**Kick-off: solar-powered weeding robot for flooded rice paddies**

An integrator who equips small rice farms wants a floating robot that weeds the paddy while the farmer does other work. He surveys each field, loads its boundary by 2.4 GHz radio and hands the robot over. We expect to build 20 a year.

What it must do:

- Stir out young weeds in water 50 to 80 mm deep and leave transplanted rice standing. Allow 4 N of mud drag in all.
- Work a strip at least 600 mm wide in one pass.
- Make at least 0.15 m/s in open water and turn on the spot in field corners.
- Run 3.1 hours at full throttle without sun, at 14 W and 11.1 V nominal. On a clear day, solar power should cover at least half the draw.

Limits:

- One person carries it along a narrow bank, so no more than 4 kg.
- It travels on a van shelf of 1,000 x 600 mm.
- Moving parts are covered from above while it runs. The cover opens by hand, without tools, to clear weed. When closed it must stand a 12 m/s gust, taken as 7.5 N at its outer edge.
- It works in rain, strong sun and muddy water.
- The farmer must be able to replace on the bank whatever stones break or mud wears.
- One switch, reachable from behind, stops all drives.

The integrator supplies the satellite receiver, 35 x 35 x 12 mm, which needs an open view of the sky.

Aim for a build cost of €900, with any tooling written off over the first year's units. Processes and suppliers are open.

The designer's answer:

**What 50 mm of water allows**

The shallow end of the depth range decides the layout. The hull has to float in 50 mm of water with mud below it, so I aim for a draught of 30 mm. At 3 kg the craft must displace 3 litres. A box 216 mm wide and 448 mm long, 30 mm deep, gives 2.9 litres. A raked bow takes 0.24 off, and two side floats add about 0.55. That carries 3.2 kg, and leaves 20 mm under the keel at the shallow end, but 15 mm under the floats' rings, which hang 5 mm lower.

Propellers with a towed comb are the obvious drive. A 40 mm propeller just under the surface would have 10 mm left above the mud, in water full of loose weed, and would wind it up. I prefer one tool that both pushes and weeds: a turning brush on each side, whose tines paddle the craft and comb the mud. Running the two against each other turns it on the spot, so it needs no rudder.

One full-width brush ahead of the hull would comb the whole strip. But its 220 mm sweep and a 370 mm hull make 590 mm, which leaves 10 mm of the shelf for clearance and antenna, and a single brush cannot steer. So the brushes go beside the hull, and leave the middle uncombed.

The rotor axis lies 110 mm above the tine tips and 12 mm above the water. The tips reach about 98 mm below the surface: 18 mm into the mud at 80 mm of water and 48 mm at 50 mm. Each rotor has 12 stations at 17.2 mm with three tines each, every other station turned by 60 degrees. At least six tines of each rotor then meet the mud together. Their share of 4 / 12 = 0.33 N on a 70 mm lever bends a 2.4 mm nylon tine to 17 MPa. Rigid blades would cut the rice as well. The tines sweep backward so that weed slides off. Each is moulded into a soft TPU socket that snaps into a slot of the tube, so the farmer changes it by hand.

**A still float beyond a turning brush**

The hull alone is tippy: its waterline puts the metacentre only about 0.12 m above the centre of buoyancy. Two floats 409 mm out, each with a waterline of about 75 x 200 mm, add 2 x 0.015 x 0.409² / 0.003 = 1.7 m. They are one-litre drinks bottles in slit, sprung rings lined with rubber. They cost almost nothing, and any shop near the field has the spare. The gust on a wing sets their size: it heels the craft with 7.5 x 0.383 = 2.9 N m. A sunk half-litre bottle would resist with only 2, and a litre resists with 10 x 0.409 = 4.1 N m.

A float must stay level while the brush inboard of it turns. I put it on a dead 6 mm stainless axle that runs through the hollow rotor into a pillar at the middle of the hull. A fully sunk bottle pushes up with 10 N. From the outer end of the hub's bush that is 239 mm of lever, and 10 x 239 / 21.2 = 113 MPa, which drawn 304 carries easily, as it yields at 205 or more even when annealed.

The axle occupies the rotor's centre, so the motor sits beside it. Each rotor takes half the mud drag, so the torque needed is 2 N x 0.11 m = 0.22 N m for the mud, about 0.03 for water and an allowance of 0.1 for seals: 0.35 N m. A 37 mm gear motor of 100 rpm and 0.35 N m, through 18 and 30 teeth, gives 0.35 x 1.67 x 0.95 = 0.55 N m, and 1.1 at its current limit. On 11.1 V the rotor runs free at 55 rpm, which is 0.64 m/s at the tips.

The pinion is brass and the wheel acetal, both module 1. At peak torque the tooth load is about 73 N, or 73 / (8 x 0.36) = 25 MPa at the tooth root. It acts beside the inner of two 6802 bearings, which have a dynamic rating above 1 kN.

**Keeping the waterline hole dry**

The rotor's hole in the wall lies partly below the water. The seals decide whether this robot lasts, so I put each side's set in a cartridge. A turned PVC collar holds both bearings and two lip seals, face to face with grease between. They run on a hardened sleeve on the aluminium hub. Two smaller seals close the hub around the axle. An O-ring seals the collar in a sleeve bonded into the wall, and one set screw holds it. With the rotor, axle and set screw out, the whole cartridge draws out from outside.

One nylon frame across the hull floor carries motors, collars and the axles' pillar, because foam cannot hold a gear mesh. Each motor's boss slides to the end of its slot, which sets the centres at 24.15 mm.

**A hull without a mould**

At 20 a year, a €6,000 hull tool would add €300 to each robot, a third of the cost aim. I mill tub, band and lid from polystyrene foam and seal them with epoxy. The tub's hold has 12 mm walls and an 11 mm floor. The lid caps a raised rim, so its seam sheds rain without a gasket, and four thumb screws lock it. Nylon powder printing makes the frame, rotor tubes, hinges and latches, also without tools. The tine sockets are the exception: 1,440 a year justify one small mould.

**A cover that is also the roof**

A 1.5 mm polycarbonate deck carries a bought 14 W panel. On each side a wing of the same sheet covers the outer part of the rotor, and a splash guard lies over the inner part. It sits on hook-and-loop strips and pulls off by hand; glued down, it would leave the inner three tine stations to be reached only from below its edge. The wing folds up by 140 degrees on three hinges when two sprung latches are pushed aside. Three aluminium channels across the lid support the shut wings. With 7.5 N at the tip, 273 mm beyond the lid's edge, a single channel would see 7.5 x 273 / 19.5 = 105 MPa, against about 190 at yield. An upward gust puts 7.5 x 199 / 90 = 17 N on the two latches together. If one took it all, its arm would see 17 x 26 / 37 = 12 MPa, against about 45 for printed nylon. The wing's underside is 56 mm above the tines.

**Power and leads**

A three-cell pack of 5 Ah, used to four fifths, holds 5 x 11.1 x 0.8 = 44 Wh. It sits 11 mm above the waterline. The panel's lead drops through the deck, passes an in-line plug and enters high in the side. The wings carry no wiring, so no cable crosses a moving joint. The receiver stands on a post behind the stern, and the sealed stop switch is beside it. The main board carries the 2.4 GHz radio that takes the field's boundary. A small fan moves air through louvred vents, and a leak sensor lies at the stern.

**Assembly and service**

Motors go into the frame and the frame into the tub. Wall sleeves, cartridges and axles follow from outside, then rotors and floats. Battery and boards drop in from above before the band is bonded on. Lid and roof close it. For the battery, the user parts the solar plug, undoes four thumb screws and lifts lid and roof together. That also brings the axles' screws within reach. A plain main board would hide them, so it has a 6.5 mm hole above each, which passes a driver and the screw's 4.2 mm head.

**Check against the brief**

Three changes to the craft named below, the comb, the wings' switches and the bars, are not yet in the model that follows; all of them hold up its release.

- Depth 50 to 80 mm: met on paper at both ends, at the estimated 3 kg. At the full 4 kg, 0.8 more than the 30 mm draught carries, the craft would sit 0.0008 / (0.216 x 0.448 + 2 x 0.015) = 0.006 m deeper, with 14 mm left under the keel and 9 mm under the floats' rings; to be measured with the changes fitted.
- Weeds out, rice standing: to be tested.
- Mud drag of 4 N: met on paper, 0.35 N m needed at each rotor and 0.55 available; the seals' friction is to be measured.
- Strip of 600 mm: missed in part. The outer tines stand 670 mm apart, but the middle 292 mm is not combed, so passes must overlap. A comb of nylon tines trailed behind the stern must cover the gap; how many tines it needs and how deep they hang has to be worked out, and its pull has to be tested within the 4 N.
- Speed of 0.15 m/s: to be tested; I estimate 0.2.
- Turning on the spot: the drive allows it; to be tested with the comb fitted, as the stern drags it sideways through the mud.
- 3.1 hours at 14 W and 11.1 V: 44.4 / 14 = 3.2 hours calculated; the draw is to be tested, and so is the pack's usable four fifths, as little is to spare.
- Half the draw from the sun: needs 7 W from a 14 W panel; to be tested.
- Mass of 4 kg: met by estimate at 3.0 kg without the changes, which must stay under 0.9 kg; to be weighed.
- Shelf of 1,000 x 600 mm: met as modelled, 908 x 510. The bars and comb must fit in the 92 and 90 mm left.
- Cover from above: met with the wings shut, missed when one opens, as nothing stops the rotors then. The rotors stay open to the front, back and side, so people must keep their hands away. Switches under the deck's edges, on a lead that unplugs when the roof comes off, must stop both drives when either wing lifts, and bars must keep hands off the tines on those three sides, with gaps tried in standing rice. The switches' seats, the way of their lead into the hull and how they cut the drives have to be worked out.
- Opened by hand to clear weed: met. The wings bare the outer nine stations. For the inner three, the splash guard pulls off its strips and slides out between the tines and the channels, which are 49 mm apart.
- Gust of 7.5 N: met on paper afloat, where a sunk bottle resists with 4.1 N m against 2.9; otherwise to be tested. Channels and latches hold on paper; the glue in the foam and under the latches is not proven, and has to be pulled at these loads before release. Nobody may lean on a wing.
- Rain, sun and muddy water: to be tested. The seals at the waterline are the part to watch.
- Bank-side repair: met for tines and bottles, and on paper for the shaft seals and the rotors' outer bushes, which mud also wears. It scores the axles too, and stones can break the floats' rings. The seals' cartridge can only be rebuilt on a bench, and the bushes are pressed in, so each robot comes with a complete spare cartridge, a spare rotor tube with its bush fitted, a spare axle and a float holder with its rubber lining, the keys and a driver that grips its screw. The cartridge's 32 mm wheel passes the wall sleeve's 33.1 mm bore, and the axles' screws are within reach once the lid is off. The swap has to be tried on a bank, and the set costs extra.
- One stop switch at the stern: met, it faces aft and cuts the supply of both motors.
- Boundary by radio: to be tested.
- Receiver's view: met, its top is 8.5 mm above the panel.
- €900: not costed. Milled foam, printed nylon and drinks bottles serve it.

Two more points stay open. There is no stand, so ashore the craft lies on its hull and on the floats' rings, which touch the ground first, with the tines bent aside. Nylon left bent takes a set, so a loose stand, not drawn yet, must hold the keel more than 68 mm up, clear of the tips. The infrared sensors at the bow cannot tell tall rice from a bank; keeping inside the boundary rests on the satellite receiver. The integrator has yet to tell us its accuracy, which sets how far from the banks the robot must turn.

design.py (build123d, millimetres) builds the pieces and their assembly, and ends with product, the parts list, where each made piece names the folder of its shop programs. Its other words: bodies: what moves as one, the first standing still; joins: how the copies of a body hold; joints: a tree, each at 0 in the pose drawn; after: joints that move first; holds_by: the pair that keeps a setting, or hand, or load; stops: copies that meet at the end of a range; couples: gears, screws, belts and cables; cables: drawn only; order: each copy with the way it comes from, and how far; show: about six seconds of the product at work; limbs: a latch, tab or flap that bends as part of its piece; yearly: how many are made in a year; spec: the ratings, loads, sizes and flows of such a product; drives: what moves each axis; balances: it walks, flies, swims or balances. Part 1 of 3:

FILE: design.py
"""Solar paddy-weeding robot: a foam hull, paddled and steered by two brush rotors, each on a dead axle that carries a bottle float."""

import math

from build123d import *


SIDES = STARBOARD, PORT = -1, 1  # the face looks toward -y
UP = Align.CENTER, Align.CENTER, Align.MIN
DOWN = Align.CENTER, Align.CENTER, Align.MAX

# Hull
HULL_W, HULL_L, HULL_R = 216, 370, 10
KEEL_Z, BILGE_R = 68, 8  # under water
RAKE_L, RAKE_H = 93, 24  # the raked bow levels the trim and rides over seedlings
SEAM_Z, RIM_Z, LID_TOP = 189, 248, 273
BAND_STEP = 2  # band and lid stand proud of the tub
BAND_W, BAND_L, BAND_R = HULL_W + 2 * BAND_STEP, HULL_L + 2 * BAND_STEP, HULL_R + BAND_STEP
LID_EDGE_R, SEAM_CHAMFER = 6, 1.5
WALL, FLOOR, HOLD_R = 12, 11, 12
SKIN = 7.5  # what the hollows of lid and muzzle leave
HOLD_W, HOLD_L, FLOOR_Z = HULL_W - 2 * WALL, HULL_L - 2 * WALL, KEEL_Z + FLOOR
TONGUE_W, TONGUE_H, GLUE_GAP = 6, 13, 0.2
COAMING_W, COAMING_H, COAMING_LEAD = 6, 10, 2  # the band stands up inside the lid, so the seam sheds rain outward
LID_GRIP = 0.2  # the lid's skirt is this much too small a side
LID_HOLLOW = HOLD_W + 2 * (COAMING_W - LID_GRIP), HOLD_L + 2 * (COAMING_W - LID_GRIP), HOLD_R + COAMING_W - LID_GRIP
LID_T, LID_BAY = 11.5, (144, 123)
LUG_Y, LUG_Z, LUG_PAD, LUG_LEG, LUG_BOSS = 80, 226, (28, 20, 1.2), (11, 2.5), 7  # four thumb screws under the guards lock the lid
LID_BUSH_D, LID_BUSH_BORE, LID_BUSH_L, LID_SCREW_L = 8, 4.3, 15, 20
LUG_X = (HOLD_W + BAND_W) / 4 - LID_BUSH_L / 2
VENT_Y, VENT_Z, VENT_HOLE, VENT_DEPTH, VENT_T, LOUVRES, LOUVRE_PITCH = 45, 218, 31, 7, 1, 5, 5  # under the guards
FAN_W, FAN_T, FAN_PITCH, FAN_BORE, FAN_HUB, FAN_BLADES = 30, 10, 24, 27.6, 16, 7
MUZZLE_L, MUZZLE_R, MUZZLE_TOP = 78, 30, 150
PLATE_W, PLATE_L, PLATE_T, PLATE_R, PLATE_WRAP, PLATE_EDGE_R = 230, 83, 10, 35, 25, 3
CHAMBER_W, CHAMBER_L = HULL_W - 2 * SKIN, 68  # in the muzzle
BOW_Y = -HULL_L / 2 - MUZZLE_L
CHAMBER_Y, CHAMBER_Z = BOW_Y + SKIN + CHAMBER_L / 2, KEEL_Z + RAKE_H + 6
FACE_T = 2
EYE_X, EYE_Z, EYE_W, EYE_H = 70, 176, 24, 50
BROW_Z, BROW_T, BROW_OUT = 213.5, 1.5, 1.5
NOSE_Z, NOSE_W, NOSE_H, NOSE_R = 140, 44, 20, 3
POST_W, POST_GAP, POST_TOP, POST_FILLET = 42, 13, 276, 6
GUARD_X, GUARD_Z, GUARD_W, GUARD_L, GUARD_T, GUARD_SLOPE = 111, 265, 88, 336, 0.8, 24
BRACKET_Y, BRACKET_T, BRACKET_REACH, BRACKET_RISE = 113, 15, 70, 24.5
BRACKET_HOLE, BRACKET_HOLE_AT = 4.5, (48, 38)  # one bracket carries the solar lead
GUARD_STRIP, GUARD_STRIP_AT = (30, BRACKET_T, 3), 60  # hook-and-loop, this far down the slope: the guard pulls off by hand

# Roof
SHEET_T, ROOF_L, ROOF_SPAN, ROOF_R = 1.5, 360, 766, 2
STRIP_W, STRIP_L, STRIP_T, STRIP_Y = 20, 206, 3, 171
DECK_Z = LID_TOP + STRIP_T
DECK_TOP = DECK_Z + SHEET_T
DECK_SETBACK = 8  # of its front edge, behind the wings'
HINGE_X, HINGE_YS, HINGE_W, HINGE_GAP = 184, (-147, 0, 147), 20, 0.5
LEAF_L, LEAF_T, PAD_L, PAD_T = 42, 2.6, 34, 1.5
KNUCKLE_R = LEAF_T + PAD_T
KNUCKLE_W, KNUCKLE_PLAY = 5, 0.3
HINGE_Z = DECK_TOP + KNUCKLE_R
PIN_D, PIN_BONDED, PIN_FREE = 2, 2.1, 2.3
TIE_AT, TIE_HOLE, TIE_W, TIE_T = (15, 34), 4.2, 3.6, 1.1  # from the hinge line
TIE_HEAD = 6, 6.2, 4
REST_X, REST_W, REST_H, REST_T, REST_SLOT = 280, 14, 7, 0.8, (26, 4)  # a channel under each pair of hinges, bonded into the lid
GROOVE_W, GROOVE_DEPTH = REST_W + 2 * GLUE_GAP, REST_H - STRIP_T + GLUE_GAP
DECK_WINDOW, BAY_Y = (200, 120), HINGE_YS[-1] / 2  # under the panel
LATCH_X, LATCH_ROOT, LATCH_BARB, LATCH_END = 58, 64, (86, 94), 104  # from the hinge line
LATCH_T, LATCH_PAD, LATCH_PLAY, LATCH_HOOK, LATCH_RAMP, LATCH_OPEN = 3, (11, 2), 0.5, 1.7, 30, 7
WING_FOLD, STOP_L, STOP_T = 140, 6, 2.4  # past centre, a lug on the knuckle meets the other leaf
WING_GUST = 7.5  # N: a wind of 12 m/s square on a wing, all taken at its tip; the thin sheet is no handle
MARKER_SIDE, MARKER_T, MARKER_X, MARKER_Y = 68, 0.5, 213, -84
PANEL_W, PANEL_L, PANEL_T, PANEL_R, PANEL_Y = 280, 340, 2, 6, 5
PANEL_HOLES = [(x, PANEL_Y + y) for x in (-133, 133) for y in (-162, 162)]
CELL_W, CELL_PITCH, CELL_GAP, CELL_ROWS, CELL_T, CELL_CORNER, CELL_Y = 129, 17.2, 2.4, 9, 0.3, 11, 11
LEAD_HOLE, LEAD_AT, LEAD_BOSS = 9, (-122, -161), 7  # the panel's lead drops through the deck
PUCK_W, PUCK_H = 35, 12

# Rotors
AXIS_Z = 110
TUBE_D, TUBE_X, TUBE_END, TUBE_SEAM = 26, 138, 341.5, 312
TUBE_BORE, TUBE_CAP, DRAIN_D = 21.2, 2, 4
SKIRT_D, SKIRT_L, SKIRT_BORE = 25, 4, 18.5  # runs in the collar's mouth, and keeps weed from the seals
BOSS_X, BOSS_END, BOSS_BORE = 136, 158.5, 15
STATION_X, STATION_PITCH, STATIONS, TINES_ROUND = 146, 17.2, 12, 3
ROTOR_TURN = {STARBOARD: 70, PORT: 115}  # the outermost station's first tine, up from the bow
SOCKET_D, SOCKET_TO, SOCKET_FOOT, SOCKET_FLARE = 5, 40, 7.6, 4
SOCKET_NECK, SOCKET_BARB, SOCKET_TIP = (4, 6), 0.7, 2  # snaps into a slot of the tube, which keeps the tine's sweep in its plane
TINE_D, TINE_R, TINE_SWEEP, TINE_TAIL = 2.4, 75, 55, 3.5
TINE_FROM = 28  # below the tine the socket is solid, and bends aside for a stone or the ground
SLEEVE_STATION, SLEEVE_L, SLEEVE_D, SLEEVE_TIP_D = 8, 26, 33, 29
ROTOR_KEY_X, ROTOR_SCREW_X, ROTOR_SCREW_TURN = 145, 154.5, 120  # between two tines of the first station

# Floats
FLOAT_X, FLOAT_PITCH = 409, 3
RING_D, RING_BORE, RING_W, RING_SLIT, RING_OFF = 92, 84.5, 36, 8, 1  # thickest at the stem, where it bends most
LINER_T, LINER_W, LINER_GAP = 2, 32, 16  # open by this angle at the slit, so that the ring can spring
STEM_D, STEM_X, STEM_SCREWS, STEM_SEAT, STEM_BLEND, STEM_DRAIN = 30, 344, (349, 356), 10, 2.5, (355, 2.5)
STEM_WALL, STEM_WEB, STEM_CORE = 2.5, 10, 16
BOTTLE_D, BOTTLE_BASE_Y, BOTTLE_BODY, BOTTLE_WALL = 82, 42, 155, 0.5  # one litre: sunk, it holds the craft up against a gust on a wing
NECK_D, NECK_Z, NECK_TOP = 27.4, 231, 253  # PCO 28 neck
CAP_D, CAP_H, CAP_T, TAPE_W, TAPE_T = 30, 17, 1.5, 15, 0.3

# Drive, by distance from the centre plane
COLLAR_END, COLLAR_D, COLLAR_TIP_D = 137, 39, 31
COLLAR_X, COLLAR_SPIGOT, COLLAR_BORE = 75, 33, 21
WALL_SLEEVE_X, WALL_SLEEVE_D, WALL_SLEEVE_BORE = 88, 38, 33.1  # bonded in the foam; the collar draws out of it
WALL_HOLE = WALL_SLEEVE_D + 2 * GLUE_GAP
ORING_X, ORING_BORE, ORING_CORD, ORING_SLOT = 101, 30, 2, 2.7
LOCK_X, LOCK_GROOVE, LOCK_SLOT, LOCK_L = 83.5, 29, 4.2, 10  # a set screw bears in this groove of the collar
AXLE_D, AXLE_X, AXLE_END, AXLE_FLAT, AXLE_SCREW_X = 6, 1, 364, 0.6, 11
TENON_D, TENON_END, TENON_CONE = 4.8, 20, 2.5  # passes clear of the seals' lips, and leads them onto the rod as DIN 3760 asks
CROSS_HOLE, CROSS_PILOT, CROSS_HEAD = 2.3, 1.7, 4.8  # for 2.2 tapping screws
BEARING_BORE, BEARING_D, BEARING_W, BEARING_XS = 15, 24, 5, (COLLAR_X, 111)  # 6802
SEAT_D, JOURNAL_D, BEARING_FLOAT = BEARING_D + 0.02, BEARING_BORE + 0.01, 0.15  # the outer rings slide, as the collar grows more than the hub
END_PLAY = 0.2  # between wheel and circlip
HUB_SEAL, AXLE_SEAL = (17, 26, 6), (AXLE_D, 12, 4)  # DIN 3760 AS, in pairs, face to face with grease between
SEAL_OVER, LIP_UNDER = 0.25, 0.5  # as sold, a seal is larger than its bore and smaller than its shaft
HUB_X, HUB_END, HUB_BORES, SHANK_D, WAIST_D, DIMPLE = 57.5, 178, (8.5, 7), 14.95, 17, (3.2, 1)
HUB_SEAL_X, AXLE_SEAL_X = COLLAR_END - SKIRT_L - HUB_SEAL[2], HUB_END - AXLE_SEAL[2]  # where each pair meets
LAND_X, LAND_L, LAND_TIP, LAND_CONE = BEARING_XS[1] + BEARING_W, 19.5, 15.6, 2.5  # the hard sleeve that the hub seals run on
BUSH_D, BUSH_L, BUSH_FLANGE, BUSH_T = 8, 10, 11.9, 1
BUSH_OVER, BUSH_BORE = 0.04, 6.11  # as sold; pressed home, its bore closes to 6.06 on the h9 axle
BUSH_X = AXLE_SEAL_X - AXLE_SEAL[2] - BUSH_T
MODULE, PINION_TEETH, WHEEL_TEETH, GEAR_FACE, BACKLASH = 1, 18, 30, 8, 0.12
WHEEL_L, WHEEL_BOSS, WHEEL_NOSE, WHEEL_NOSE_L, WHEEL_BORE = 14, 26, 20.5, 1, 15
WHEEL_X = COLLAR_X - WHEEL_L
PINION_L, PINION_BOSS, PINION_BORE, PINION_SCREW = 14, 15, 6.02, 3.6
KEY_W, KEY_L, KEY_SEAT, KEY_WAY = 3, 10, 1.8, 1.4  # a DIN 6885 key two sizes down, as the hub is hollow
KEY_X = WHEEL_X + WHEEL_L / 2
CLIP_T, CLIP_GROOVE, CLIP_SLOT = 1, 14.3, 1.1  # DIN 471
MESH_SPREAD = 0.15  # the gears stand this much further apart than their pitch circles, so that they run free in a printed frame
CENTRES = MODULE * (PINION_TEETH + WHEEL_TEETH) / 2 + MESH_SPREAD
MOTOR_X, MOTOR_D, MOTOR_GEARS, MOTOR_CAN, MOTOR_CAN_L, MOTOR_OFF = 53, 37, 24, 34.5, 30.8, 7
MOTOR_BOSS, MOTOR_BOSS_H, MOTOR_RING, MOTOR_ENCODER = 12, 6, 31, 13
SHAFT_D, SHAFT_L, SHAFT_FLAT, SHAFT_FLAT_L = 6, 21, 5.5, 12
MOTOR_RPM, MOTOR_VOLTS, MOTOR_TORQUE, MOTOR_PEAK, MESH_YIELD = 100, 12, 0.35, 0.7, 0.95  # the drivers limit the peak to 1.3 A
PINION_X = MOTOR_X + SHAFT_L - PINION_L
MOTOR_HOLES = [(MOTOR_RING / 2 * math.cos(math.radians(a)), MOTOR_RING / 2 * math.sin(math.radians(a)) - MOTOR_OFF) for a in (30, 150, 210, 330)]
FRAME_X, FRAME_Y, FRAME_T, FRAME_PLAY = HOLD_W / 2 - 0.5, 52, 3, 0.3
CASE_T, CASE_BACK, CASE_TOP, CASE_BOSS_D = 2, 21, 24, (39, 45)
PEG_X, PEG_HOLE, PEG_DEPTH = 74, 22, 3  # two pegs set the frame on the hull's floor
PILLAR_W, PILLAR_TOP, PILLAR_H, PILLAR_WEB = 9, 6, 18, 5
LIMBER_X, LIMBER_W, LIMBER_H, LIMBER_R = 36, 12, 4, 1.5  # bilge water runs aft through the rib
PILOT, CLEAR, ACCESS = 2.3, 3.4, 6.5  # holes for 2.9 tapping screws, M3 screws and the driver

# Electrics
TRAY_W, TRAY_L, TRAY_T, TRAY_TAB, TRAY_RISE = 152, 104, 2, (72, 44), 8
TRAY_Z = AXIS_Z + CASE_TOP + TRAY_RISE
TRAY_HOLES = [(s * 68, s * y) for s in SIDES for y in (-14, 44)]
SPACER_D, SPACER_H = 6, 6
BOARD_W, BOARD_L, BOARD_T, BOARD_R, BOARD_HOLE = 104, 76, 1.6, 3, 3.2
BOARD_Z = TRAY_Z + TRAY_T + SPACER_H
BOARD_HOLES = [(x, y) for x in (-47, 47) for y in (-33, 33)]
HEADERS = {"J1": (2, 12, 31), "J2": (2, -6, 31), "J3": (6, 26, -31), "J4": (6, -28, 31), "J5": (3, -42, -18), "J6": (3, 42, -18), "J7": (5, 32, 31),
           "J9": (3, 8, -31), "J10": (3, -6, -31)}  # ways, x, y of JST XH sockets
XH_PITCH, XH_W, XH_H, XH_WALL, XH_FLOOR, XH_PLUG_H, XH_GRIP = 2.5, 5.75, 7, 0.8, 2, 7.5, 0.05
CHARGER_W, CHARGER_L, CHARGER_Y, CHARGER_WAYS, TERMINAL_PITCH = 62, 40, 72, 7, 5
CHARGER_HOLES = [(x, y) for x in (-27, 27) for y in (-16, 16)]
PACK, PACK_Y, PACK_VOLTS = (76, 65, 23), -133, 11.1  # three 21700 cells side by side
FUSE_BOX, FUSE_X = (12, 24, 16), 24
PACK_PLUG, PACK_PLUG_AT = (12, 21, 5.5), (62, -80, 180)  # a mated MR30 pair
CRADLE_T, CRADLE_RIM, CRADLE_FOOT, CRADLE_LEG = 1.2, 9, 30, 14  # the pack lies above the waterline
STRAP_W, STRAP_T, STRAP_TUCK = 20, 1.5, 10
BILGE_BOX, BILGE_AT = (14, 20, 8), (0, 160)  # at the stern, which floats lowest
SENSOR_D, SENSOR_L, SENSOR_Z = 18, 45, 203  # flush in the eye, with nothing before its lenses
SWITCH_AT, SWITCH_HOLE, SWITCH_PLATE_D, SWITCH_PLATE_T, SWITCH_D, SWITCH_THROW = (-56, 218), 36, 52, 3, 12, 26
SWITCH_CASE, SWITCH_BUSH, SWITCH_PIVOT, SWITCH_TABS = (29, 17.5, 20), 12, 7.8, (-9.5, 0)
BUSHING_D, BUSHING_BORE, BUSHING_HEAD, OUTDOOR_D = 8, 3.1, 12, 3.6  # the grommet is stretched round its cable
SOLAR_ENTRY, ANTENNA_ENTRY = (-50, 212), (50, 222)  # y, z in the starboard wall; x, z in the stern


def turned(*outline):
    """Half a section, from (diameter, z) corners, to revolve about z."""
    with BuildSketch(Plane.XZ) as section:
        with BuildLine():
            Polyline(*[(d / 2, z) for d, z in outline], close=True)
        make_face()
    return section.sketch


def teeth(count):
    """An involute spur gear's outline, with a tooth on +x."""
    pitch = MODULE * count / 2
    base, tip, root = pitch * math.cos(math.radians(20)), pitch + MODULE, pitch - 1.25 * MODULE
    involute = lambda r: math.tan(math.acos(base / r)) - math.acos(base / r)
    half = lambda r: (math.pi * MODULE / 2 - BACKLASH) / (2 * pitch) + involute(pitch) - involute(max(r, base))
    at = lambda r, a: (r * math.cos(a), r * math.sin(a))
    step, foot = 2 * math.pi / count, max(base, root)
    with BuildSketch() as gear:
        with BuildLine():
            for a in (k * step for k in range(count)):
                for way in (-1, 1):
                    ThreePointArc(*[at(r, a + way * half(r)) for r in (foot, (foot + tip) / 2, tip)])
                    Line(at(root, a + way * (half(foot) + 0.012)), at(foot, a + way * half(foot)))
                ThreePointArc(at(tip, a - half(tip)), at(tip, a), at(tip, a + half(tip)))
                ThreePointArc(at(root, a + half(foot) + 0.012), at(root, a + step / 2), at(root, a + step - half(foot) - 0.012))
        make_face()
    return gear.sketch


def radial(z, angle):
    """A plane on the z axis that looks outward at that angle."""
    return Plane((0, 0, z), x_dir=(0, 0, 1), z_dir=(math.cos(math.radians(angle)), math.sin(math.radians(angle)), 0))


def station_angles(station):
    """Three tines to a station; every other station is turned by half a step."""
    return [(k + (STATIONS - 1 - station) % 2 / 2) * 360 / TINES_ROUND for k in range(TINES_ROUND)]


def station_x(station):
    return STATION_X + station * STATION_PITCH


# ---- Hull

def make_hull_tub():
    height = SEAM_Z - KEEL_Z
    with BuildPart() as tub:
        with BuildSketch() as plan:  # up to the top of the muzzle
            with Locations((0, -MUZZLE_L / 2)):
                Rectangle(HULL_W, HULL_L + MUZZLE_L)
            fillet(plan.vertices().group_by(Axis.Y)[0], MUZZLE_R)
            fillet(plan.vertices().group_by(Axis.Y)[-1], HULL_R)
        extrude(amount=MUZZLE_TOP - KEEL_Z)
        with BuildSketch():
            RectangleRounded(HULL_W, HULL_L, HULL_R)
        extrude(amount=height)
        fillet(tub.edges().group_by(Axis.Z)[0], BILGE_R)
        with BuildSketch(Plane.YZ):
            Polygon((BOW_Y, 0), (BOW_Y + RAKE_L, 0), (BOW_Y, RAKE_H), align=None)
        extrude(amount=HULL_W, both=True, mode=Mode.SUBTRACT)
        with BuildSketch(Plane.XY.offset(CHAMBER_Z - KEEL_Z)):  # a buoyancy chamber, which the plate closes
            with Locations((0, CHAMBER_Y)):
                RectangleRounded(CHAMBER_W, CHAMBER_L, MUZZLE_R - SKIN)
        extrude(amount=MUZZLE_TOP - CHAMBER_Z, mode=Mode.SUBTRACT)
        with BuildSketch(Plane.XY.offset(FLOOR)):
            RectangleRounded(HOLD_W, HOLD_L, HOLD_R)
        extrude(amount=height, mode=Mode.SUBTRACT)
        with BuildSketch(Plane.XY.offset(height)):  # rebate for the band's tongue
            RectangleRounded(HOLD_W + 2 * TONGUE_W, HOLD_L + 2 * TONGUE_W, HOLD_R + TONGUE_W)
        extrude(amount=-TONGUE_H, mode=Mode.SUBTRACT)
        with BuildSketch(Plane.YZ):
            with Locations((0, AXIS_Z - KEEL_Z)):
                Circle(WALL_HOLE / 2)
        extrude(amount=HULL_W, both=True, mode=Mode.SUBTRACT)
        with Locations(*[(s * PEG_X, 0, FLOOR) for s in SIDES]):
            Cylinder(PEG_HOLE / 2, PEG_DEPTH, align=DOWN, mode=Mode.SUBTRACT)
    return tub.part


LUGS = [(s, e * LUG_Y) for s in SIDES for e in SIDES]
BAND_HOLES = [(STARBOARD, *SOLAR_ENTRY, BUSHING_D + GLUE_GAP), *[(s, y, LUG_Z, LID_BUSH_D + GLUE_GAP) for s, y in LUGS], *[(s, -s * VENT_Y, VENT_Z, VENT_HOLE) for s in SIDES]]


def make_hull_band():
    height, tongue = RIM_Z - SEAM_Z, TONGUE_W - GLUE_GAP
    with BuildPart() as band:
        with BuildSketch():
            RectangleRounded(BAND_W, BAND_L, BAND_R)
        extrude(amount=height)
        chamfer(band.edges().group_by(Axis.Z)[-1], SEAM_CHAMFER)
        with BuildSketch():
            RectangleRounded(HOLD_W + 2 * tongue, HOLD_L + 2 * tongue, HOLD_R + tongue)
        extrude(amount=GLUE_GAP - TONGUE_H)
        with BuildSketch(Plane.XY.offset(height)):
            RectangleRounded(HOLD_W + 2 * COAMING_W, HOLD_L + 2 * COAMING_W, HOLD_R + COAMING_W)
        extrude(amount=COAMING_H)
        chamfer(band.edges().group_by(Axis.Z)[-1], COAMING_LEAD)
        with BuildSketch():
            RectangleRounded(HOLD_W, HOLD_L, HOLD_R)
        extrude(amount=height + COAMING_H, both=True, mode=Mode.SUBTRACT)
        front = Plane.XZ.offset(BAND_L / 2)
        with BuildSketch(front):  # the eyes lie flush
            with Locations(*[(s * EYE_X, EYE_Z + EYE_H - SEAM_Z) for s in SIDES]):
                RectangleRounded(EYE_W + GLUE_GAP, 2 * EYE_H, EYE_W / 2, align=(Align.CENTER, Align.MAX))
        extrude(amount=-BAND_STEP, mode=Mode.SUBTRACT)
        with BuildSketch(front):
            with Locations(*[(s * EYE_X, SENSOR_Z - SEAM_Z) for s in SIDES]):
                Circle((SENSOR_D + GLUE_GAP) / 2)
        extrude(amount=-2 * WALL, mode=Mode.SUBTRACT)
        with BuildSketch(Plane.XZ.offset(-BAND_L / 2)):
            with Locations((SWITCH_AT[0], SWITCH_AT[1] - SEAM_Z)):
                Circle(SWITCH_HOLE / 2)
            with Locations((ANTENNA_ENTRY[0], ANTENNA_ENTRY[1] - SEAM_Z)):
                Circle((BUSHING_D + GLUE_GAP) / 2)
        extrude(amount=1.5 * WALL, mode=Mode.SUBTRACT)
        for side, y, z, d in BAND_HOLES:
            with Locations(Plane.YZ.offset(side * BAND_W / 2) * Pos(y, z - SEAM_Z)):
                Cylinder(d / 2, 3 * WALL, mode=Mode.SUBTRACT)
    return band.part


def make_lid():
    height = LID_TOP - RIM_Z
    with BuildPart() as lid:
        with BuildSketch():
            RectangleRounded(BAND_W, BAND_L, BAND_R)
        extrude(amount=height)
        fillet(lid.edges().group_by(Axis.Z)[-1], LID_EDGE_R)
        chamfer(lid.edges().group_by(Axis.Z)[0], SEAM_CHAMFER)
        with BuildSketch():
            RectangleRounded(*LID_HOLLOW)
        extrude(amount=height - LID_T, mode=Mode.SUBTRACT)
        with BuildSketch():
            with Locations(*[(0, e * BAY_Y) for e in SIDES]):
                RectangleRounded(*LID_BAY, HOLD_R)
        extrude(amount=height - SKIN, mode=Mode.SUBTRACT)
        with Locations(*[(0, y, height) for y in HINGE_YS]):
            Box(BAND_W, GROOVE_W, GROOVE_DEPTH, align=DOWN, mode=Mode.SUBTRACT)
    return lid.part


def make_lid_lug():
    """Hangs from the lid inside the band, with y up; its screw comes from +z."""
    (width, t), top = LUG_LEG, LID_TOP - LID_T - LUG_Z
    with BuildPart() as lug:
        with BuildSketch():
            Circle(width / 2)
            Rectangle(width, top, align=(Align.CENTER, Align.MIN))
        extrude(amount=-t)
        Cylinder(width / 2, LUG_BOSS, align=DOWN)
        chamfer(lug.edges().group_by(Axis.Z)[-1].filter_by(GeomType.CIRCLE), 1)
        with Locations((0, top, 0)):
            Box(LUG_PAD[0], LUG_PAD[2], LUG_PAD[1], align=(Align.CENTER, Align.MAX, Align.MAX))
        with BuildSketch(Plane.YZ):  # gusset
            Polygon((0, -t), (0, -LUG_BOSS), (top, 2 - LUG_PAD[1]), (top, -t), align=None)
        extrude(amount=LUG_PAD[2] / 2, both=True)
        Cylinder(2.5, 6, align=DOWN, mode=Mode.SUBTRACT)  # for an insert M4
        Cylinder(LID_BUSH_BORE / 2, LUG_PAD[1], align=DOWN, mode=Mode.SUBTRACT)
    return lug.part


def make_vent():
    """Its louvres fall outward, toward +z, with y up; its flange lies inside the band and takes the fan."""
    length, d = WALL + BAND_STEP, VENT_HOLE - 2 * GLUE_GAP
    with BuildPart() as vent:
        with BuildSketch(Plane.YZ):
            with Locations((0, length - LOUVRE_PITCH / 2 - VENT_T)):
                with GridLocations(LOUVRE_PITCH, 1, LOUVRES, 1):
                    Rectangle(LOUVRE_PITCH * math.sqrt(2), VENT_T, rotation=-45)
        extrude(amount=d / 2, both=True)
        Cylinder(d / 2 - VENT_T / 2, length, align=UP, mode=Mode.INTERSECT)
        revolve(turned((FAN_BORE, -VENT_DEPTH), (d, -VENT_DEPTH), (d, length - 0.5), (d - 1, length), (FAN_BORE, length)), Axis.Z)
        with BuildSketch():
            RectangleRounded(FAN_W + 4, FAN_W + 4, 4)
            Circle(FAN_BORE / 2, mode=Mode.SUBTRACT)
        extrude(amount=-VENT_T)
        with GridLocations(FAN_PITCH, FAN_PITCH, 2, 2):
            Cylinder(3, VENT_DEPTH, align=DOWN)
            Cylinder(PILOT / 2, VENT_DEPTH, align=DOWN, mode=Mode.SUBTRACT)
    return vent.part


def make_muzzle_plate():
    with BuildPart() as plate:
        with BuildSketch() as plan:
            with Locations((0, PLATE_WRAP)):
                Rectangle(PLATE_W, PLATE_L + PLATE_WRAP, align=(Align.CENTER, Align.MAX))
            fillet(plan.vertices().group_by(Axis.Y)[0], PLATE_R)
        extrude(amount=PLATE_T)
        fillet(plate.edges().group_by(Axis.Z)[-1].sort_by(Axis.Y)[:-1], PLATE_EDGE_R)
        with BuildSketch():
            RectangleRounded(HULL_W + 2 * GLUE_GAP, HULL_L, HULL_R, align=(Align.CENTER, Align.MIN))
        extrude(amount=PLATE_T, mode=Mode.SUBTRACT)
    return plate.part


def make_eye():
    """An arched bezel with a raised rim: the bank sensor looks out through it, under a brow that sheds drips."""
    with BuildPart() as eye:
        for inset, level, height, mode in ((0, 0, FACE_T + BROW_OUT, Mode.ADD), (BROW_T, FACE_T, BROW_OUT, Mode.SUBTRACT)):
            with BuildSketch(Plane.XY.offset(level)) as face:
                with Locations((0, inset)):
                    Rectangle(EYE_W - 2 * inset, EYE_H - EYE_W / 2 - inset, align=(Align.CENTER, Align.MIN))
                fillet(face.vertices().group_by(Axis.Y)[0], 2.5 - inset)
                with Locations((0, EYE_H - EYE_W / 2)):
                    Circle(EYE_W / 2 - inset)
            extrude(amount=height, mode=mode)
        with Locations((0, BROW_Z - EYE_Z, FACE_T)):
            Box(EYE_W - BROW_T, BROW_T, BROW_OUT, align=UP)
        with Locations((0, SENSOR_Z - EYE_Z)):
            Cylinder((SENSOR_D + FRAME_PLAY) / 2, FACE_T, align=UP, mode=Mode.SUBTRACT)
    return eye.part


def make_nose():
    with BuildPart() as nose:
        with BuildSketch() as face:
            with BuildLine():
                Line((-NOSE_W / 2, 0), (NOSE_W / 2, 0))
                for s in SIDES:
                    SagittaArc((s * NOSE_W / 2, 0), (0, -NOSE_H), s * 3.5)
            make_face()
            fillet(face.vertices().group_by(Axis.Y)[-1], NOSE_R)
            fillet(face.vertices().group_by(Axis.Y)[0], 3 * NOSE_R)
        extrude(amount=FACE_T)
    return nose.part


def make_antenna_post():
    """Its foot lies on the stern band, and its head stands clear of lid and deck."""
    with BuildPart() as post:
        with BuildSketch() as side:
            Rectangle(POST_GAP + POST_W, RIM_Z - SEAM_Z - 2 * SEAM_CHAMFER, align=Align.MIN)
            with Locations((POST_GAP, 0)):
                Rectangle(POST_W, POST_TOP - SEAM_Z, align=Align.MIN)
            fillet(side.vertices().filter_by(lambda v: abs(v.X - POST_GAP) < 0.1).sort_by(Axis.Y)[-2], POST_FILLET)
        extrude(amount=POST_W)
    return post.part


def make_guard_bracket():
    slope, top = math.tan(math.radians(GUARD_SLOPE)), RIM_Z - SEAM_Z - 2 * SEAM_CHAMFER
    under = lambda x: GUARD_Z - SEAM_Z - (x + BAND_W / 2 - GUARD_X) * slope - GUARD_STRIP[2] / math.cos(math.radians(GUARD_SLOPE))
    with BuildPart() as bracket:
        with BuildSketch():
            Polygon((0, 0), (BRACKET_REACH, BRACKET_RISE), (BRACKET_REACH, under(BRACKET_REACH)), ((under(0) - top) / slope, top), (0, top), align=None)
            with Locations(BRACKET_HOLE_AT):
                Circle(BRACKET_HOLE / 2, mode=Mode.SUBTRACT)
        extrude(amount=BRACKET_T)
    return bracket.part


def make_splash_guard():
    with BuildPart() as guard:
        with BuildSketch():
            RectangleRounded(GUARD_W, GUARD_L, ROOF_R, align=(Align.MIN, Align.CENTER))
        extrude(amount=GUARD_T)
    return guard.part


def make_guard_strip():
    with BuildPart() as strip:
        Box(*GUARD_STRIP, align=DOWN)
    return strip.part


# ---- Roof

def make_deck():
    with BuildPart() as deck:
        with BuildSketch():
            with Locations((0, DECK_SETBACK / 2)):
                RectangleRounded(2 * (HINGE_X - HINGE_GAP), ROOF_L - DECK_SETBACK, ROOF_R)
            with Locations(*[(s * (HINGE_X - x), y) for s in SIDES for x in TIE_AT for y in HINGE_YS]):
                Circle(TIE_HOLE / 2, mode=Mode.SUBTRACT)
            with Locations(*PANEL_HOLES):
                Circle(CLEAR / 2, mode=Mode.SUBTRACT)
            with Locations(LEAD_AT):
                Circle(LEAD_HOLE / 2, mode=Mode.SUBTRACT)
            with Locations(*[(0, e * BAY_Y) for e in SIDES]):
                RectangleRounded(*DECK_WINDOW, 8, mode=Mode.SUBTRACT)
        extrude(amount=SHEET_T)
    return deck.part


def make_wing():
    with BuildPart() as wing:
        with BuildSketch():
            with Locations((HINGE_GAP, 0)):
                RectangleRounded(ROOF_SPAN / 2 - HINGE_X - HINGE_GAP, ROOF_L, ROOF_R, align=(Align.MIN, Align.CENTER))
            with Locations(*[(x, y) for x in TIE_AT for y in HINGE_YS]):
                Circle(TIE_HOLE / 2, mode=Mode.SUBTRACT)
        extrude(amount=SHEET_T)
    return wing.part


def make_heading_marker():
    with BuildPart() as marker:
        with BuildSketch() as face:
            RegularPolygon(MARKER_SIDE / math.sqrt(3), 3)
            fillet(face.vertices(), ROOF_R)
        extrude(amount=MARKER_T)
    return marker.part


def hinge_leaf(knuckles, width, bore, lug=False):
    """A leaf along +x from its pin, which lies along y."""
    with BuildPart() as leaf:
        with BuildSketch(Plane.XY.offset(-KNUCKLE_R)):
            with Locations((KNUCKLE_R + KNUCKLE_PLAY, 0)):
                Rectangle(LEAF_L - KNUCKLE_R - KNUCKLE_PLAY, HINGE_W, align=(Align.MIN, Align.CENTER))
            with Locations(*[(x, 0) for x in TIE_AT]):
                Circle(TIE_HOLE / 2, mode=Mode.SUBTRACT)
        extrude(amount=LEAF_T)
        for y in knuckles:
            with BuildSketch(Plane.XZ.offset(-y)):
                Circle(KNUCKLE_R)
                Polygon((0, 0), (0, -KNUCKLE_R), (LEAF_L - PAD_L, -KNUCKLE_R), (LEAF_L - PAD_L, -PAD_T), (KNUCKLE_R, 0), align=None)
                if lug:
                    with Locations(Rot(0, 0, -WING_FOLD) * Pos(0, -PAD_T)):
                        Rectangle(STOP_L, STOP_T, align=(Align.MAX, Align.MIN))
                Circle(bore / 2, mode=Mode.SUBTRACT)
            extrude(amount=width / 2, both=True)
    return leaf.part


def make_deck_leaf():
    return hinge_leaf([s * (HINGE_W - KNUCKLE_W) / 2 for s in SIDES], KNUCKLE_W, PIN_BONDED)


def make_wing_leaf():
    return hinge_leaf([0], HINGE_W - 2 * (KNUCKLE_W + KNUCKLE_PLAY), PIN_FREE, lug=True)


def make_hinge_pad():
    with BuildPart() as pad:
        with BuildSketch():
            with Locations((LEAF_L, 0)):
                RectangleRounded(PAD_L, HINGE_W, 1, align=(Align.MAX, Align.CENTER))
            with Locations(*[(x, 0) for x in TIE_AT]):
                Circle(TIE_HOLE / 2, mode=Mode.SUBTRACT)
        extrude(amount=PAD_T)
    return pad.part


REST_HOLES = [(s * (HINGE_X - x), 0) for s in SIDES for x in TIE_AT]
REST_SLOTS = [(s * (HINGE_X + sum(TIE_AT) / 2), 0) for s in SIDES]


def make_wing_rest():
    """A channel across the lid, tied under the deck; its ends, slotted for the wings' ties, carry the open wings."""
    with BuildPart() as rest:
        with BuildSketch(Plane.YZ) as section:
            Rectangle(REST_W, REST_H, align=(Align.CENTER, Align.MAX))
            fillet(section.vertices().group_by(Axis.Y)[-1], 2 * REST_T)
            with Locations((0, -REST_T)):
                RectangleRounded(REST_W - 2 * REST_T, 2 * REST_H, REST_T, align=(Align.CENTER, Align.MAX), mode=Mode.SUBTRACT)
        extrude(amount=REST_X, both=True)
        with BuildSketch():
            with Locations(*REST_HOLES):
                Circle(TIE_HOLE / 2)
            with Locations(*REST_SLOTS):
                RectangleRounded(*REST_SLOT, 1)
        extrude(amount=-REST_T, mode=Mode.SUBTRACT)
    return rest.part


LATCH_Y, LATCH_CATCH = REST_W / 2 + LATCH_PLAY, -REST_H - 0.2
LATCH_TOP, LATCH_LOW = -LATCH_PAD[1] - 0.8, LATCH_CATCH - 0.4 - (LATCH_HOOK + LATCH_PLAY) / math.tan(math.radians(LATCH_RAMP))


def make_wing_latch():
    """Bonded under the wing. Its arm springs under the rest's leg as the wing comes down; a finger pushes it aside."""
    corner, hook = (Align.MIN, Align.MIN, Align.MAX), REST_W / 2 - LATCH_HOOK
    with BuildPart() as latch:
        with Locations((LATCH_X, LATCH_Y, 0)):
            Box(LATCH_BARB[1] - LATCH_X, *LATCH_PAD, align=corner)
            Box(LATCH_ROOT - LATCH_X, LATCH_PAD[0], -LATCH_LOW, align=corner)
        with Locations((LATCH_ROOT, LATCH_Y, LATCH_TOP)):
            Box(LATCH_END - LATCH_ROOT, LATCH_T, LATCH_TOP - LATCH_LOW, align=corner)
        fillet(latch.edges().filter_by(Axis.Y).group_by(Axis.X)[-1], 3)
        with BuildSketch(Plane.YZ.offset(LATCH_BARB[0])):
            Polygon((LATCH_Y, LATCH_CATCH), (hook, LATCH_CATCH), (hook, LATCH_CATCH - 0.4), (LATCH_Y, LATCH_LOW), align=None)
        extrude(amount=LATCH_BARB[1] - LATCH_BARB[0])
    return latch.part


def cable_tie(grip):
    """Drawn tight through the two holes of a stack that lies under z = 0."""
    span = TIE_AT[1] - TIE_AT[0] - 2 * math.sqrt(TIE_HOLE**2 - TIE_W**2) / 2
    with BuildPart() as tie:
        with BuildSketch(Plane.XZ):
            with Locations((sum(TIE_AT) / 2, -grip / 2)):
                RectangleRounded(span + 2 * TIE_T, grip + 2 * TIE_T, TIE_T)
                Rectangle(span, grip, mode=Mode.SUBTRACT)
        extrude(amount=TIE_W / 2, both=True)
        with Locations((TIE_AT[0], 0, 0)):
            Box(*TIE_HEAD, align=UP)
    return tie.part


def make_deck_tie():
    return cable_tie(KNUCKLE_R + SHEET_T + REST_T)


def make_wing_tie():
    return cable_tie(KNUCKLE_R + SHEET_T)


def make_roof_strip():
    with BuildPart() as strip:
        Box(STRIP_L, STRIP_W, STRIP_T, align=UP)
    return strip.part


def make_solar_panel():
    with BuildPart() as panel:
        with BuildSketch():
            with Locations((0, PANEL_Y)):
                RectangleRounded(PANEL_W, PANEL_L, PANEL_R)
            with Locations(*PANEL_HOLES):
                Circle(CLEAR / 2, mode=Mode.SUBTRACT)
        extrude(amount=PANEL_T)
        with Locations(LEAD_AT):  # the lead is potted in this boss
            Cylinder(LEAD_HOLE / 2 - 0.5, LEAD_BOSS, align=DOWN)
    return panel.part


def make_solar_cells():
    """A quarter of the panel: nine cut cells on their ribbon."""
    with BuildPart() as cells:
        with BuildSketch() as field:
            Rectangle(CELL_W, CELL_ROWS * CELL_PITCH - CELL_GAP)
            chamfer(field.vertices(), CELL_CORNER)
            with GridLocations(CELL_W, CELL_PITCH, 2, CELL_ROWS - 1):
                Rectangle(CELL_W - 1, CELL_GAP, mode=Mode.SUBTRACT)
        extrude(amount=CELL_T)
    return cells.part


# ---- Rotors

def make_rotor_tube():
    """z is the distance from the centre plane."""
    bulge, skirt, seat = station_x(SLEEVE_STATION) - SLEEVE_L / 2, TUBE_X - SKIRT_L, TUBE_END + BUSH_T - BUSH_L
    spokes = lambda k: [radial(station_x(k), a) for a in station_angles(k)]
    with BuildPart() as tube:
        revolve(turned((BOSS_BORE + 1, BOSS_X), (TUBE_BORE, BOSS_X), (TUBE_BORE, BOSS_END), (BOSS_BORE, BOSS_END), (BOSS_BORE, BOSS_X + 0.5)), Axis.Z)
        with Locations(*spokes(0)):  # room in the boss for three barbs
            Box(SOCKET_NECK[0] + 2 * SOCKET_BARB + 0.6, SOCKET_NECK[1] + 0.6, TUBE_D, align=UP, mode=Mode.SUBTRACT)
        revolve(turned((TUBE_D, bulge), (SLEEVE_D - 1, bulge), (SLEEVE_D, bulge + 0.5), (SLEEVE_D, bulge + SLEEVE_L - 9), (SLEEVE_TIP_D, bulge + SLEEVE_L), (TUBE_D, bulge + SLEEVE_L)), Axis.Z)
        with Locations(*spokes(SLEEVE_STATION)):  # wells in the sleeve for three feet
            Cylinder(SOCKET_FOOT / 2 + FRAME_PLAY, SLEEVE_D, align=UP, mode=Mode.SUBTRACT)
        revolve(turned((SKIRT_BORE, skirt), (SKIRT_D - 1, skirt), (SKIRT_D, skirt + 0.5), (SKIRT_D, TUBE_X), (TUBE_D, TUBE_X), (TUBE_D, TUBE_SEAM - 0.5), (TUBE_D - 0.8, TUBE_SEAM),
                       (TUBE_D, TUBE_SEAM + 0.5), (TUBE_D, TUBE_END), (BUSH_D + 0.6, TUBE_END), (BUSH_D, TUBE_END - 0.3), (BUSH_D, seat), (BUSH_D + 4, seat), (BUSH_D + 4, TUBE_END - TUBE_CAP),
                       (TUBE_BORE, TUBE_END - TUBE_CAP), (TUBE_BORE, BOSS_X), (SKIRT_BORE, BOSS_X)), Axis.Z)
        with BuildSketch(*[plane.offset(BOSS_BORE / 2 - 1) for k in range(STATIONS) for plane in spokes(k)]):
            RectangleRounded(*SOCKET_NECK, 1)
        extrude(amount=TUBE_D / 2, mode=Mode.SUBTRACT)
        with Locations((0, 0, TUBE_END)), PolarLocations((TUBE_BORE - DRAIN_D) / 2 - 0.2, TINES_ROUND, 180 / TINES_ROUND):
            Cylinder(DRAIN_D / 2, TUBE_CAP, align=DOWN, mode=Mode.SUBTRACT)
        with Locations(radial(ROTOR_KEY_X + KEY_L / 2, ROTOR_SCREW_TURN)):  # the keyway's end stops on the key
            Box(2 * KEY_L, KEY_W + 0.1, KEYWAY_TO, align=(Align.MAX, Align.CENTER, Align.MIN), mode=Mode.SUBTRACT)
        with Locations(radial(ROTOR_SCREW_X, ROTOR_SCREW_TURN).offset(TUBE_D / 2)):
            Cylinder(2, 4, align=DOWN, mode=Mode.SUBTRACT)  # for an insert M3
            Cylinder(DIMPLE[0] / 2, TUBE_D / 2, align=DOWN, mode=Mode.SUBTRACT)
    return tube.part


def make_tine_socket():
    """Moulded onto its tine, whose root is the origin; x runs along the rotor."""
    inside, outside, top = TUBE_BORE / 2 - TINE_FROM, TUBE_D / 2 - TINE_FROM, SOCKET_TO - TINE_FROM
    (neck, width), rotor = SOCKET_NECK, Plane.YZ * Pos(0, -TINE_FROM)
    with BuildPart() as socket:
        with BuildSketch(Plane.XZ):  # barb
            Polygon((-neck / 2 + 0.4, inside - SOCKET_TIP), (neck / 2 - 0.4, inside - SOCKET_TIP), (neck / 2 + SOCKET_BARB, inside - 0.7), (neck / 2 + SOCKET_BARB, inside + 1),
                    (-neck / 2 - SOCKET_BARB, inside + 1), (-neck / 2 - SOCKET_BARB, inside - 0.7), align=None)
        extrude(amount=width / 2 - 1, both=True)
        revolve(turned((0, outside - 1), (SOCKET_FOOT, outside - 1), (SOCKET_FOOT, outside + 0.7), (SOCKET_D, outside + SOCKET_FLARE), (SOCKET_D, top - 0.5), (SOCKET_D - 1, top),
                       (TINE_D, top), (TINE_D, 0), (0, 0)), Axis.Z)
        with BuildSketch(rotor):  # foot and barb fit the tube's wall
            Circle(TUBE_D / 2)
            Circle(TUBE_BORE / 2, mode=Mode.SUBTRACT)
        extrude(amount=SOCKET_FOOT, both=True, mode=Mode.SUBTRACT)
        with BuildSketch(Plane.XY.offset(inside - 0.7)):
            RectangleRounded(neck, width, 1)
        extrude(amount=outside - inside + 1)
    return socket.part


def make_tine():
    """Straight in its socket, then swept back so that weed slides off."""
    with BuildPart() as tine:
        with BuildLine() as path:
            root = Line((0, 0), (SOCKET_TO - TINE_FROM, 0))
            bow = JernArc(root @ 1, root % 1, TINE_R, TINE_SWEEP)
            Line(bow @ 1, bow @ 1 + (bow % 1) * TINE_TAIL)
        with BuildSketch(Plane.YZ):
            Circle(TINE_D / 2)
        sweep(path=path.wire())
    return tine.part


# ---- Floats

AXLE_OUTSIDE = [(TENON_D - 0.8, AXLE_X), (TENON_D, AXLE_X + 0.4), (TENON_D, TENON_END), (AXLE_D, TENON_END + TENON_CONE), (AXLE_D, AXLE_END - 0.5), (AXLE_D - 1, AXLE_END)]
AXLE_FLATS = [(TENON_D, AXLE_X, TENON_END), (AXLE_D, STEM_X - 0.5, AXLE_END)]  # diameter, from, to


def make_axle():
    """A stub, pushed in from outside: only its smooth length meets the seals. z is the distance from the centre plane."""
    with BuildPart() as axle:
        revolve(turned((0, AXLE_X), *AXLE_OUTSIDE, (0, AXLE_END)), Axis.Z)
        for d, start, end in AXLE_FLATS:
            with Locations((d / 2 - AXLE_FLAT, 0, start)):
                Box(d, d, end - start, align=(Align.MIN, Align.CENTER, Align.MIN), mode=Mode.SUBTRACT)
        with Locations(*[radial(z, 0) for z in (AXLE_SCREW_X, *STEM_SCREWS)]):
            Cylinder(CROSS_HOLE / 2, 2 * AXLE_D, mode=Mode.SUBTRACT)
    return axle.part


def flatted(plane, d):
    """The section of a socket for one end of the axle, with its flat toward +y."""
    with BuildSketch(plane) as section:
        Circle((d + FRAME_PLAY) / 2)
        with Locations((0, (d + FRAME_PLAY) / 2 - AXLE_FLAT)):
            Rectangle(d, d, align=(Align.CENTER, Align.MIN), mode=Mode.SUBTRACT)
    return section.sketch


def make_float_holder():
    """A slit ring about y that springs onto the bottle, with a stem along -x for the axle."""
    mouth = Plane.YZ.offset(STEM_X - FLOAT_X)
    with BuildPart() as holder:
        with BuildSketch(mouth):
            Circle(STEM_D / 2)
        extrude(amount=FLOAT_X - STEM_X)
        fillet(holder.edges().filter_by(GeomType.CIRCLE).sort_by(Axis.X)[0], 1.5)
        with BuildSketch(Plane.XZ):
            with Locations((-RING_OFF, 0)):
                Circle(RING_D / 2)
        extrude(amount=RING_W / 2, both=True)
        fillet(holder.edges().filter_by(GeomType.BSPLINE), STEM_BLEND)
        with BuildSketch(Plane.XZ):
            Circle(RING_BORE / 2)
        extrude(amount=RING_W, both=True, mode=Mode.SUBTRACT)
        chamfer([e for e in holder.edges().filter_by(GeomType.CIRCLE) if e.radius > STEM_D], 0.6)
        with Locations((RING_D / 2, 0, 0)):
            Box(RING_D / 2, 2 * RING_W, RING_SLIT, mode=Mode.SUBTRACT)
        with BuildSketch(mouth):
            Circle(STEM_D / 2 - STEM_WALL)
            Rectangle(STEM_WEB, STEM_D, mode=Mode.SUBTRACT)
        extrude(amount=STEM_CORE, mode=Mode.SUBTRACT)
        with Locations(*[Plane((STEM_DRAIN[0] - FLOAT_X, s * STEM_D / 2, 0), z_dir=(0, s, 0)) for s in SIDES]):
            Cylinder(STEM_DRAIN[1] / 2, 2 * STEM_WALL, align=DOWN, mode=Mode.SUBTRACT)
        extrude(flatted(mouth, AXLE_D), AXLE_END - STEM_X, mode=Mode.SUBTRACT)
        with Locations(mouth):
            Cone(AXLE_D / 2 + 1, AXLE_D / 2 - 0.5, 1.5, align=UP, mode=Mode.SUBTRACT)
        for x in STEM_SCREWS:
            with Locations((x - FLOAT_X, 0, 0)):
                Cylinder(CROSS_PILOT / 2, STEM_D, align=DOWN, mode=Mode.SUBTRACT)
                Cylinder(CROSS_HOLE / 2, STEM_D, align=UP, mode=Mode.SUBTRACT)
            with Locations((x - FLOAT_X, 0, STEM_SEAT)):
                Cylinder(CROSS_HEAD / 2, STEM_D, align=UP, mode=Mode.SUBTRACT)
    return holder.part


def make_ring_liner():
    """A strip of rubber sheet, open toward +x like its ring."""
    with BuildPart() as liner:
        with BuildSketch(Plane.XZ.rotated((0, 0, LINER_GAP / 2))):
            with Locations((RING_BORE / 2, 0)):
                Rectangle(LINER_T, LINER_W, align=(Align.MAX, Align.MIN))
        revolve(axis=Axis.Z, revolution_arc=360 - LINER_GAP)
    return liner.part


def make_bottle():
    with BuildPart() as bottle:
        for wall, mode in ((0, Mode.ADD), (BOTTLE_WALL, Mode.SUBTRACT)):
            r, neck, heel = BOTTLE_D / 2 - wall, NECK_D / 2 - 3 * wall, 14 - wall
            with BuildSketch(Plane.XZ):
                with BuildLine():
                    Polyline((neck, NECK_Z), (neck, NECK_TOP), (0, NECK_TOP), (0, 6 + wall), (r - heel - 5, wall), (r - heel, wall))
                    RadiusArc((r - heel, wall), (r, heel + wall), -heel)
                    Line((r, heel + wall), (r, BOTTLE_BODY))
                    Spline((r, BOTTLE_BODY), (r - 4, BOTTLE_BODY + 30), (r - 14, BOTTLE_BODY + 55), (neck, NECK_Z), tangents=((0, 1), (-0.4, 1)))
                make_face()
            revolve(axis=Axis.Z, mode=mode)
        revolve(turned((NECK_D - 1, NECK_Z + 1.5), (CAP_D, NECK_Z + 3), (CAP_D, NECK_Z + 5.5), (NECK_D - 1, NECK_Z + 5.5)), Axis.Z)  # support ring
    return bottle.part


def make_bottle_cap():
    with BuildPart() as cap:
        revolve(turned((NECK_D, CAP_T - CAP_H), (CAP_D, CAP_T - CAP_H), (CAP_D, CAP_T), (0, CAP_T), (0, 0), (NECK_D, 0)), Axis.Z)
        fillet(cap.edges().filter_by(GeomType.CIRCLE).sort_by(Axis.Z)[-1], 1.2)
    return cap.part


def make_cap_tape():
    """Wound over the cap's skirt and stuck to the bottle's support ring."""
    with BuildPart() as tape:
        with BuildSketch():
            Circle(CAP_D / 2 + TAPE_T)
            Circle(CAP_D / 2 + 0.03, mode=Mode.SUBTRACT)  # its adhesive
        extrude(amount=TAPE_W)
    return tape.part


# ---- Drive

COLLAR_L, COLLAR_SHOULDER = COLLAR_END - COLLAR_X, HULL_W / 2 - COLLAR_X
COLLAR_SEATS, COLLAR_GLAND = (BEARING_W + BEARING_FLOAT, BEARING_XS[1] - BEARING_FLOAT - COLLAR_X), HUB_SEAL_X - HUB_SEAL[2] - COLLAR_X
COLLAR_OUTSIDE = [(COLLAR_SPIGOT - 2, 0), (COLLAR_SPIGOT, 1), (COLLAR_SPIGOT, COLLAR_SHOULDER), (COLLAR_D, COLLAR_SHOULDER), (COLLAR_D, COLLAR_SHOULDER + 3),
                  (COLLAR_TIP_D + 1, COLLAR_SHOULDER + 16), (COLLAR_TIP_D, COLLAR_L)]
COLLAR_INSIDE = [(BEARING_D + 0.8, 0), (SEAT_D, 0.4), (SEAT_D, COLLAR_SEATS[0]), (COLLAR_BORE, COLLAR_SEATS[0]), (COLLAR_BORE, COLLAR_SEATS[1]), (SEAT_D, COLLAR_SEATS[1]),
                 (SEAT_D, COLLAR_GLAND - 0.3), (BEARING_D + 0.6, COLLAR_GLAND), (HUB_SEAL[1], COLLAR_GLAND), (HUB_SEAL[1], COLLAR_L - 1.5), (HUB_SEAL[1] + 1, COLLAR_L)]
COLLAR_GROOVES = [(LOCK_X - COLLAR_X, LOCK_GROOVE, LOCK_SLOT), (ORING_X - COLLAR_X, ORING_BORE, ORING_SLOT)]  # middle, floor, width

def make_collar():
    with BuildPart() as collar:
        revolve(turned(*COLLAR_OUTSIDE, *COLLAR_INSIDE[::-1]), Axis.Z)
        for z, floor, width in COLLAR_GROOVES:
            with BuildSketch(Plane.XY.offset(z)):
                Circle(COLLAR_D / 2)
                Circle(floor / 2, mode=Mode.SUBTRACT)
            extrude(amount=width / 2, both=True, mode=Mode.SUBTRACT)
    return collar.part


WALL_SLEEVE_L = HULL_W / 2 - WALL_SLEEVE_X
WALL_SLEEVE_INSIDE = [(WALL_SLEEVE_BORE, 0), (WALL_SLEEVE_BORE, WALL_SLEEVE_L - 2), (WALL_SLEEVE_BORE + 1.4, WALL_SLEEVE_L)]


def make_wall_sleeve():
    with BuildPart() as sleeve:
        revolve(turned((WALL_SLEEVE_D, 0), (WALL_SLEEVE_D, WALL_SLEEVE_L), *WALL_SLEEVE_INSIDE[::-1]), Axis.Z)
    return sleeve.part


HUB_L, HUB_SEATS = HUB_END - HUB_X, [x - HUB_X for x in BEARING_XS]
HUB_GROOVE, HUB_GLAND = WHEEL_X - END_PLAY - CLIP_SLOT - HUB_X, BUSH_X - HUB_X
HUB_OUTSIDE = [(SHANK_D - 1, 0), (SHANK_D, 0.5), (SHANK_D, HUB_SEATS[0]), (JOURNAL_D, HUB_SEATS[0] + 0.5), (JOURNAL_D, HUB_SEATS[0] + BEARING_W), (WAIST_D, HUB_SEATS[0] + BEARING_W),
               (WAIST_D, HUB_SEATS[1]), (JOURNAL_D, HUB_SEATS[1]), (JOURNAL_D, HUB_SEATS[1] + BEARING_W - 0.5), (SHANK_D, HUB_SEATS[1] + BEARING_W), (SHANK_D, HUB_L - 0.5), (SHANK_D - 1, HUB_L)]
HUB_DRILLED = [(HUB_BORES[0], 0), (HUB_BORES[0], HUB_L / 2), (HUB_BORES[1], HUB_L / 2 + 0.3)]
HUB_INSIDE = [(HUB_BORES[1], HUB_GLAND - BUSH_L), (BUSH_D, HUB_GLAND - BUSH_L), (BUSH_D, HUB_GLAND - 0.3), (BUSH_D + 0.6, HUB_GLAND),
              (AXLE_SEAL[1], HUB_GLAND), (AXLE_SEAL[1], HUB_L - 0.8), (AXLE_SEAL[1] + 0.6, HUB_L)]
HUB_KEYS = KEY_X, ROTOR_KEY_X


def make_rotor_hub():
    """Only its two bearing seats are tight: each bearing slides up to its own from its own end."""
    with BuildPart() as hub:
        revolve(turned(*HUB_OUTSIDE, *HUB_INSIDE[::-1], *HUB_DRILLED[::-1]), Axis.Z)
        with BuildSketch(Plane.XY.offset(HUB_GROOVE)):
            Circle(BEARING_BORE)
            Circle(CLIP_GROOVE / 2, mode=Mode.SUBTRACT)
        extrude(amount=CLIP_SLOT, mode=Mode.SUBTRACT)
        with BuildSketch(*[radial(x - HUB_X, 0).offset(BEARING_BORE / 2 - KEY_SEAT) for x in HUB_KEYS]):
            SlotOverall(KEY_L, KEY_W)
        extrude(amount=KEY_W, mode=Mode.SUBTRACT)
        with Locations(radial(ROTOR_SCREW_X - HUB_X, 0).offset(BEARING_BORE / 2)):
            Cylinder(DIMPLE[0] / 2, DIMPLE[1], align=DOWN, mode=Mode.SUBTRACT)
    return hub.part


LAND_OUTSIDE = [(HUB_SEAL[0], 0), (HUB_SEAL[0], LAND_L - LAND_CONE), (LAND_TIP, LAND_L)]


def make_seal_sleeve():
    with BuildPart() as sleeve:
        revolve(turned((BEARING_BORE, 0), *LAND_OUTSIDE, (BEARING_BORE, LAND_L)), Axis.Z)
    return sleeve.part


WHEEL_FACE = WHEEL_L - WHEEL_NOSE_L
WHEEL_INSIDE = [(WHEEL_BORE, 0), (WHEEL_BORE, WHEEL_L - 0.3), (WHEEL_BORE + 0.6, WHEEL_L)]
KEYWAY_W, KEYWAY_TO = KEY_W + 0.04, BEARING_BORE / 2 + KEY_WAY


def make_wheel():
    with BuildPart() as wheel:
        extrude(Plane.XY.offset(WHEEL_FACE - GEAR_FACE) * teeth(WHEEL_TEETH), GEAR_FACE, dir=(0, 0, 1))
        Cylinder(WHEEL_BOSS / 2, WHEEL_FACE, align=UP)
        Cylinder(WHEEL_NOSE / 2, WHEEL_L, align=UP)  # bears on the bearing's inner ring only
        revolve(turned((0, 0), *WHEEL_INSIDE, (0, WHEEL_L)), Axis.Z, mode=Mode.SUBTRACT)
        Box(KEYWAY_TO, KEYWAY_W, WHEEL_L, align=(Align.MIN, Align.CENTER, Align.MIN), mode=Mode.SUBTRACT)
    return wheel.part


PINION_INSIDE = [(PINION_BORE + 0.6, 0), (PINION_BORE, 0.3), (PINION_BORE, PINION_L)]


def make_pinion():
    with BuildPart() as pinion:
        extrude(Plane.XY.offset(PINION_L - GEAR_FACE) * teeth(PINION_TEETH), GEAR_FACE, dir=(0, 0, 1))
        Cylinder(PINION_BOSS / 2, PINION_L, align=UP)
        revolve(turned((0, 0), *PINION_INSIDE, (0, PINION_L)), Axis.Z, mode=Mode.SUBTRACT)
        with Locations(radial(PINION_SCREW, 90)):
            Cylinder(1.5, PINION_BOSS, align=UP, mode=Mode.SUBTRACT)
    return pinion.part
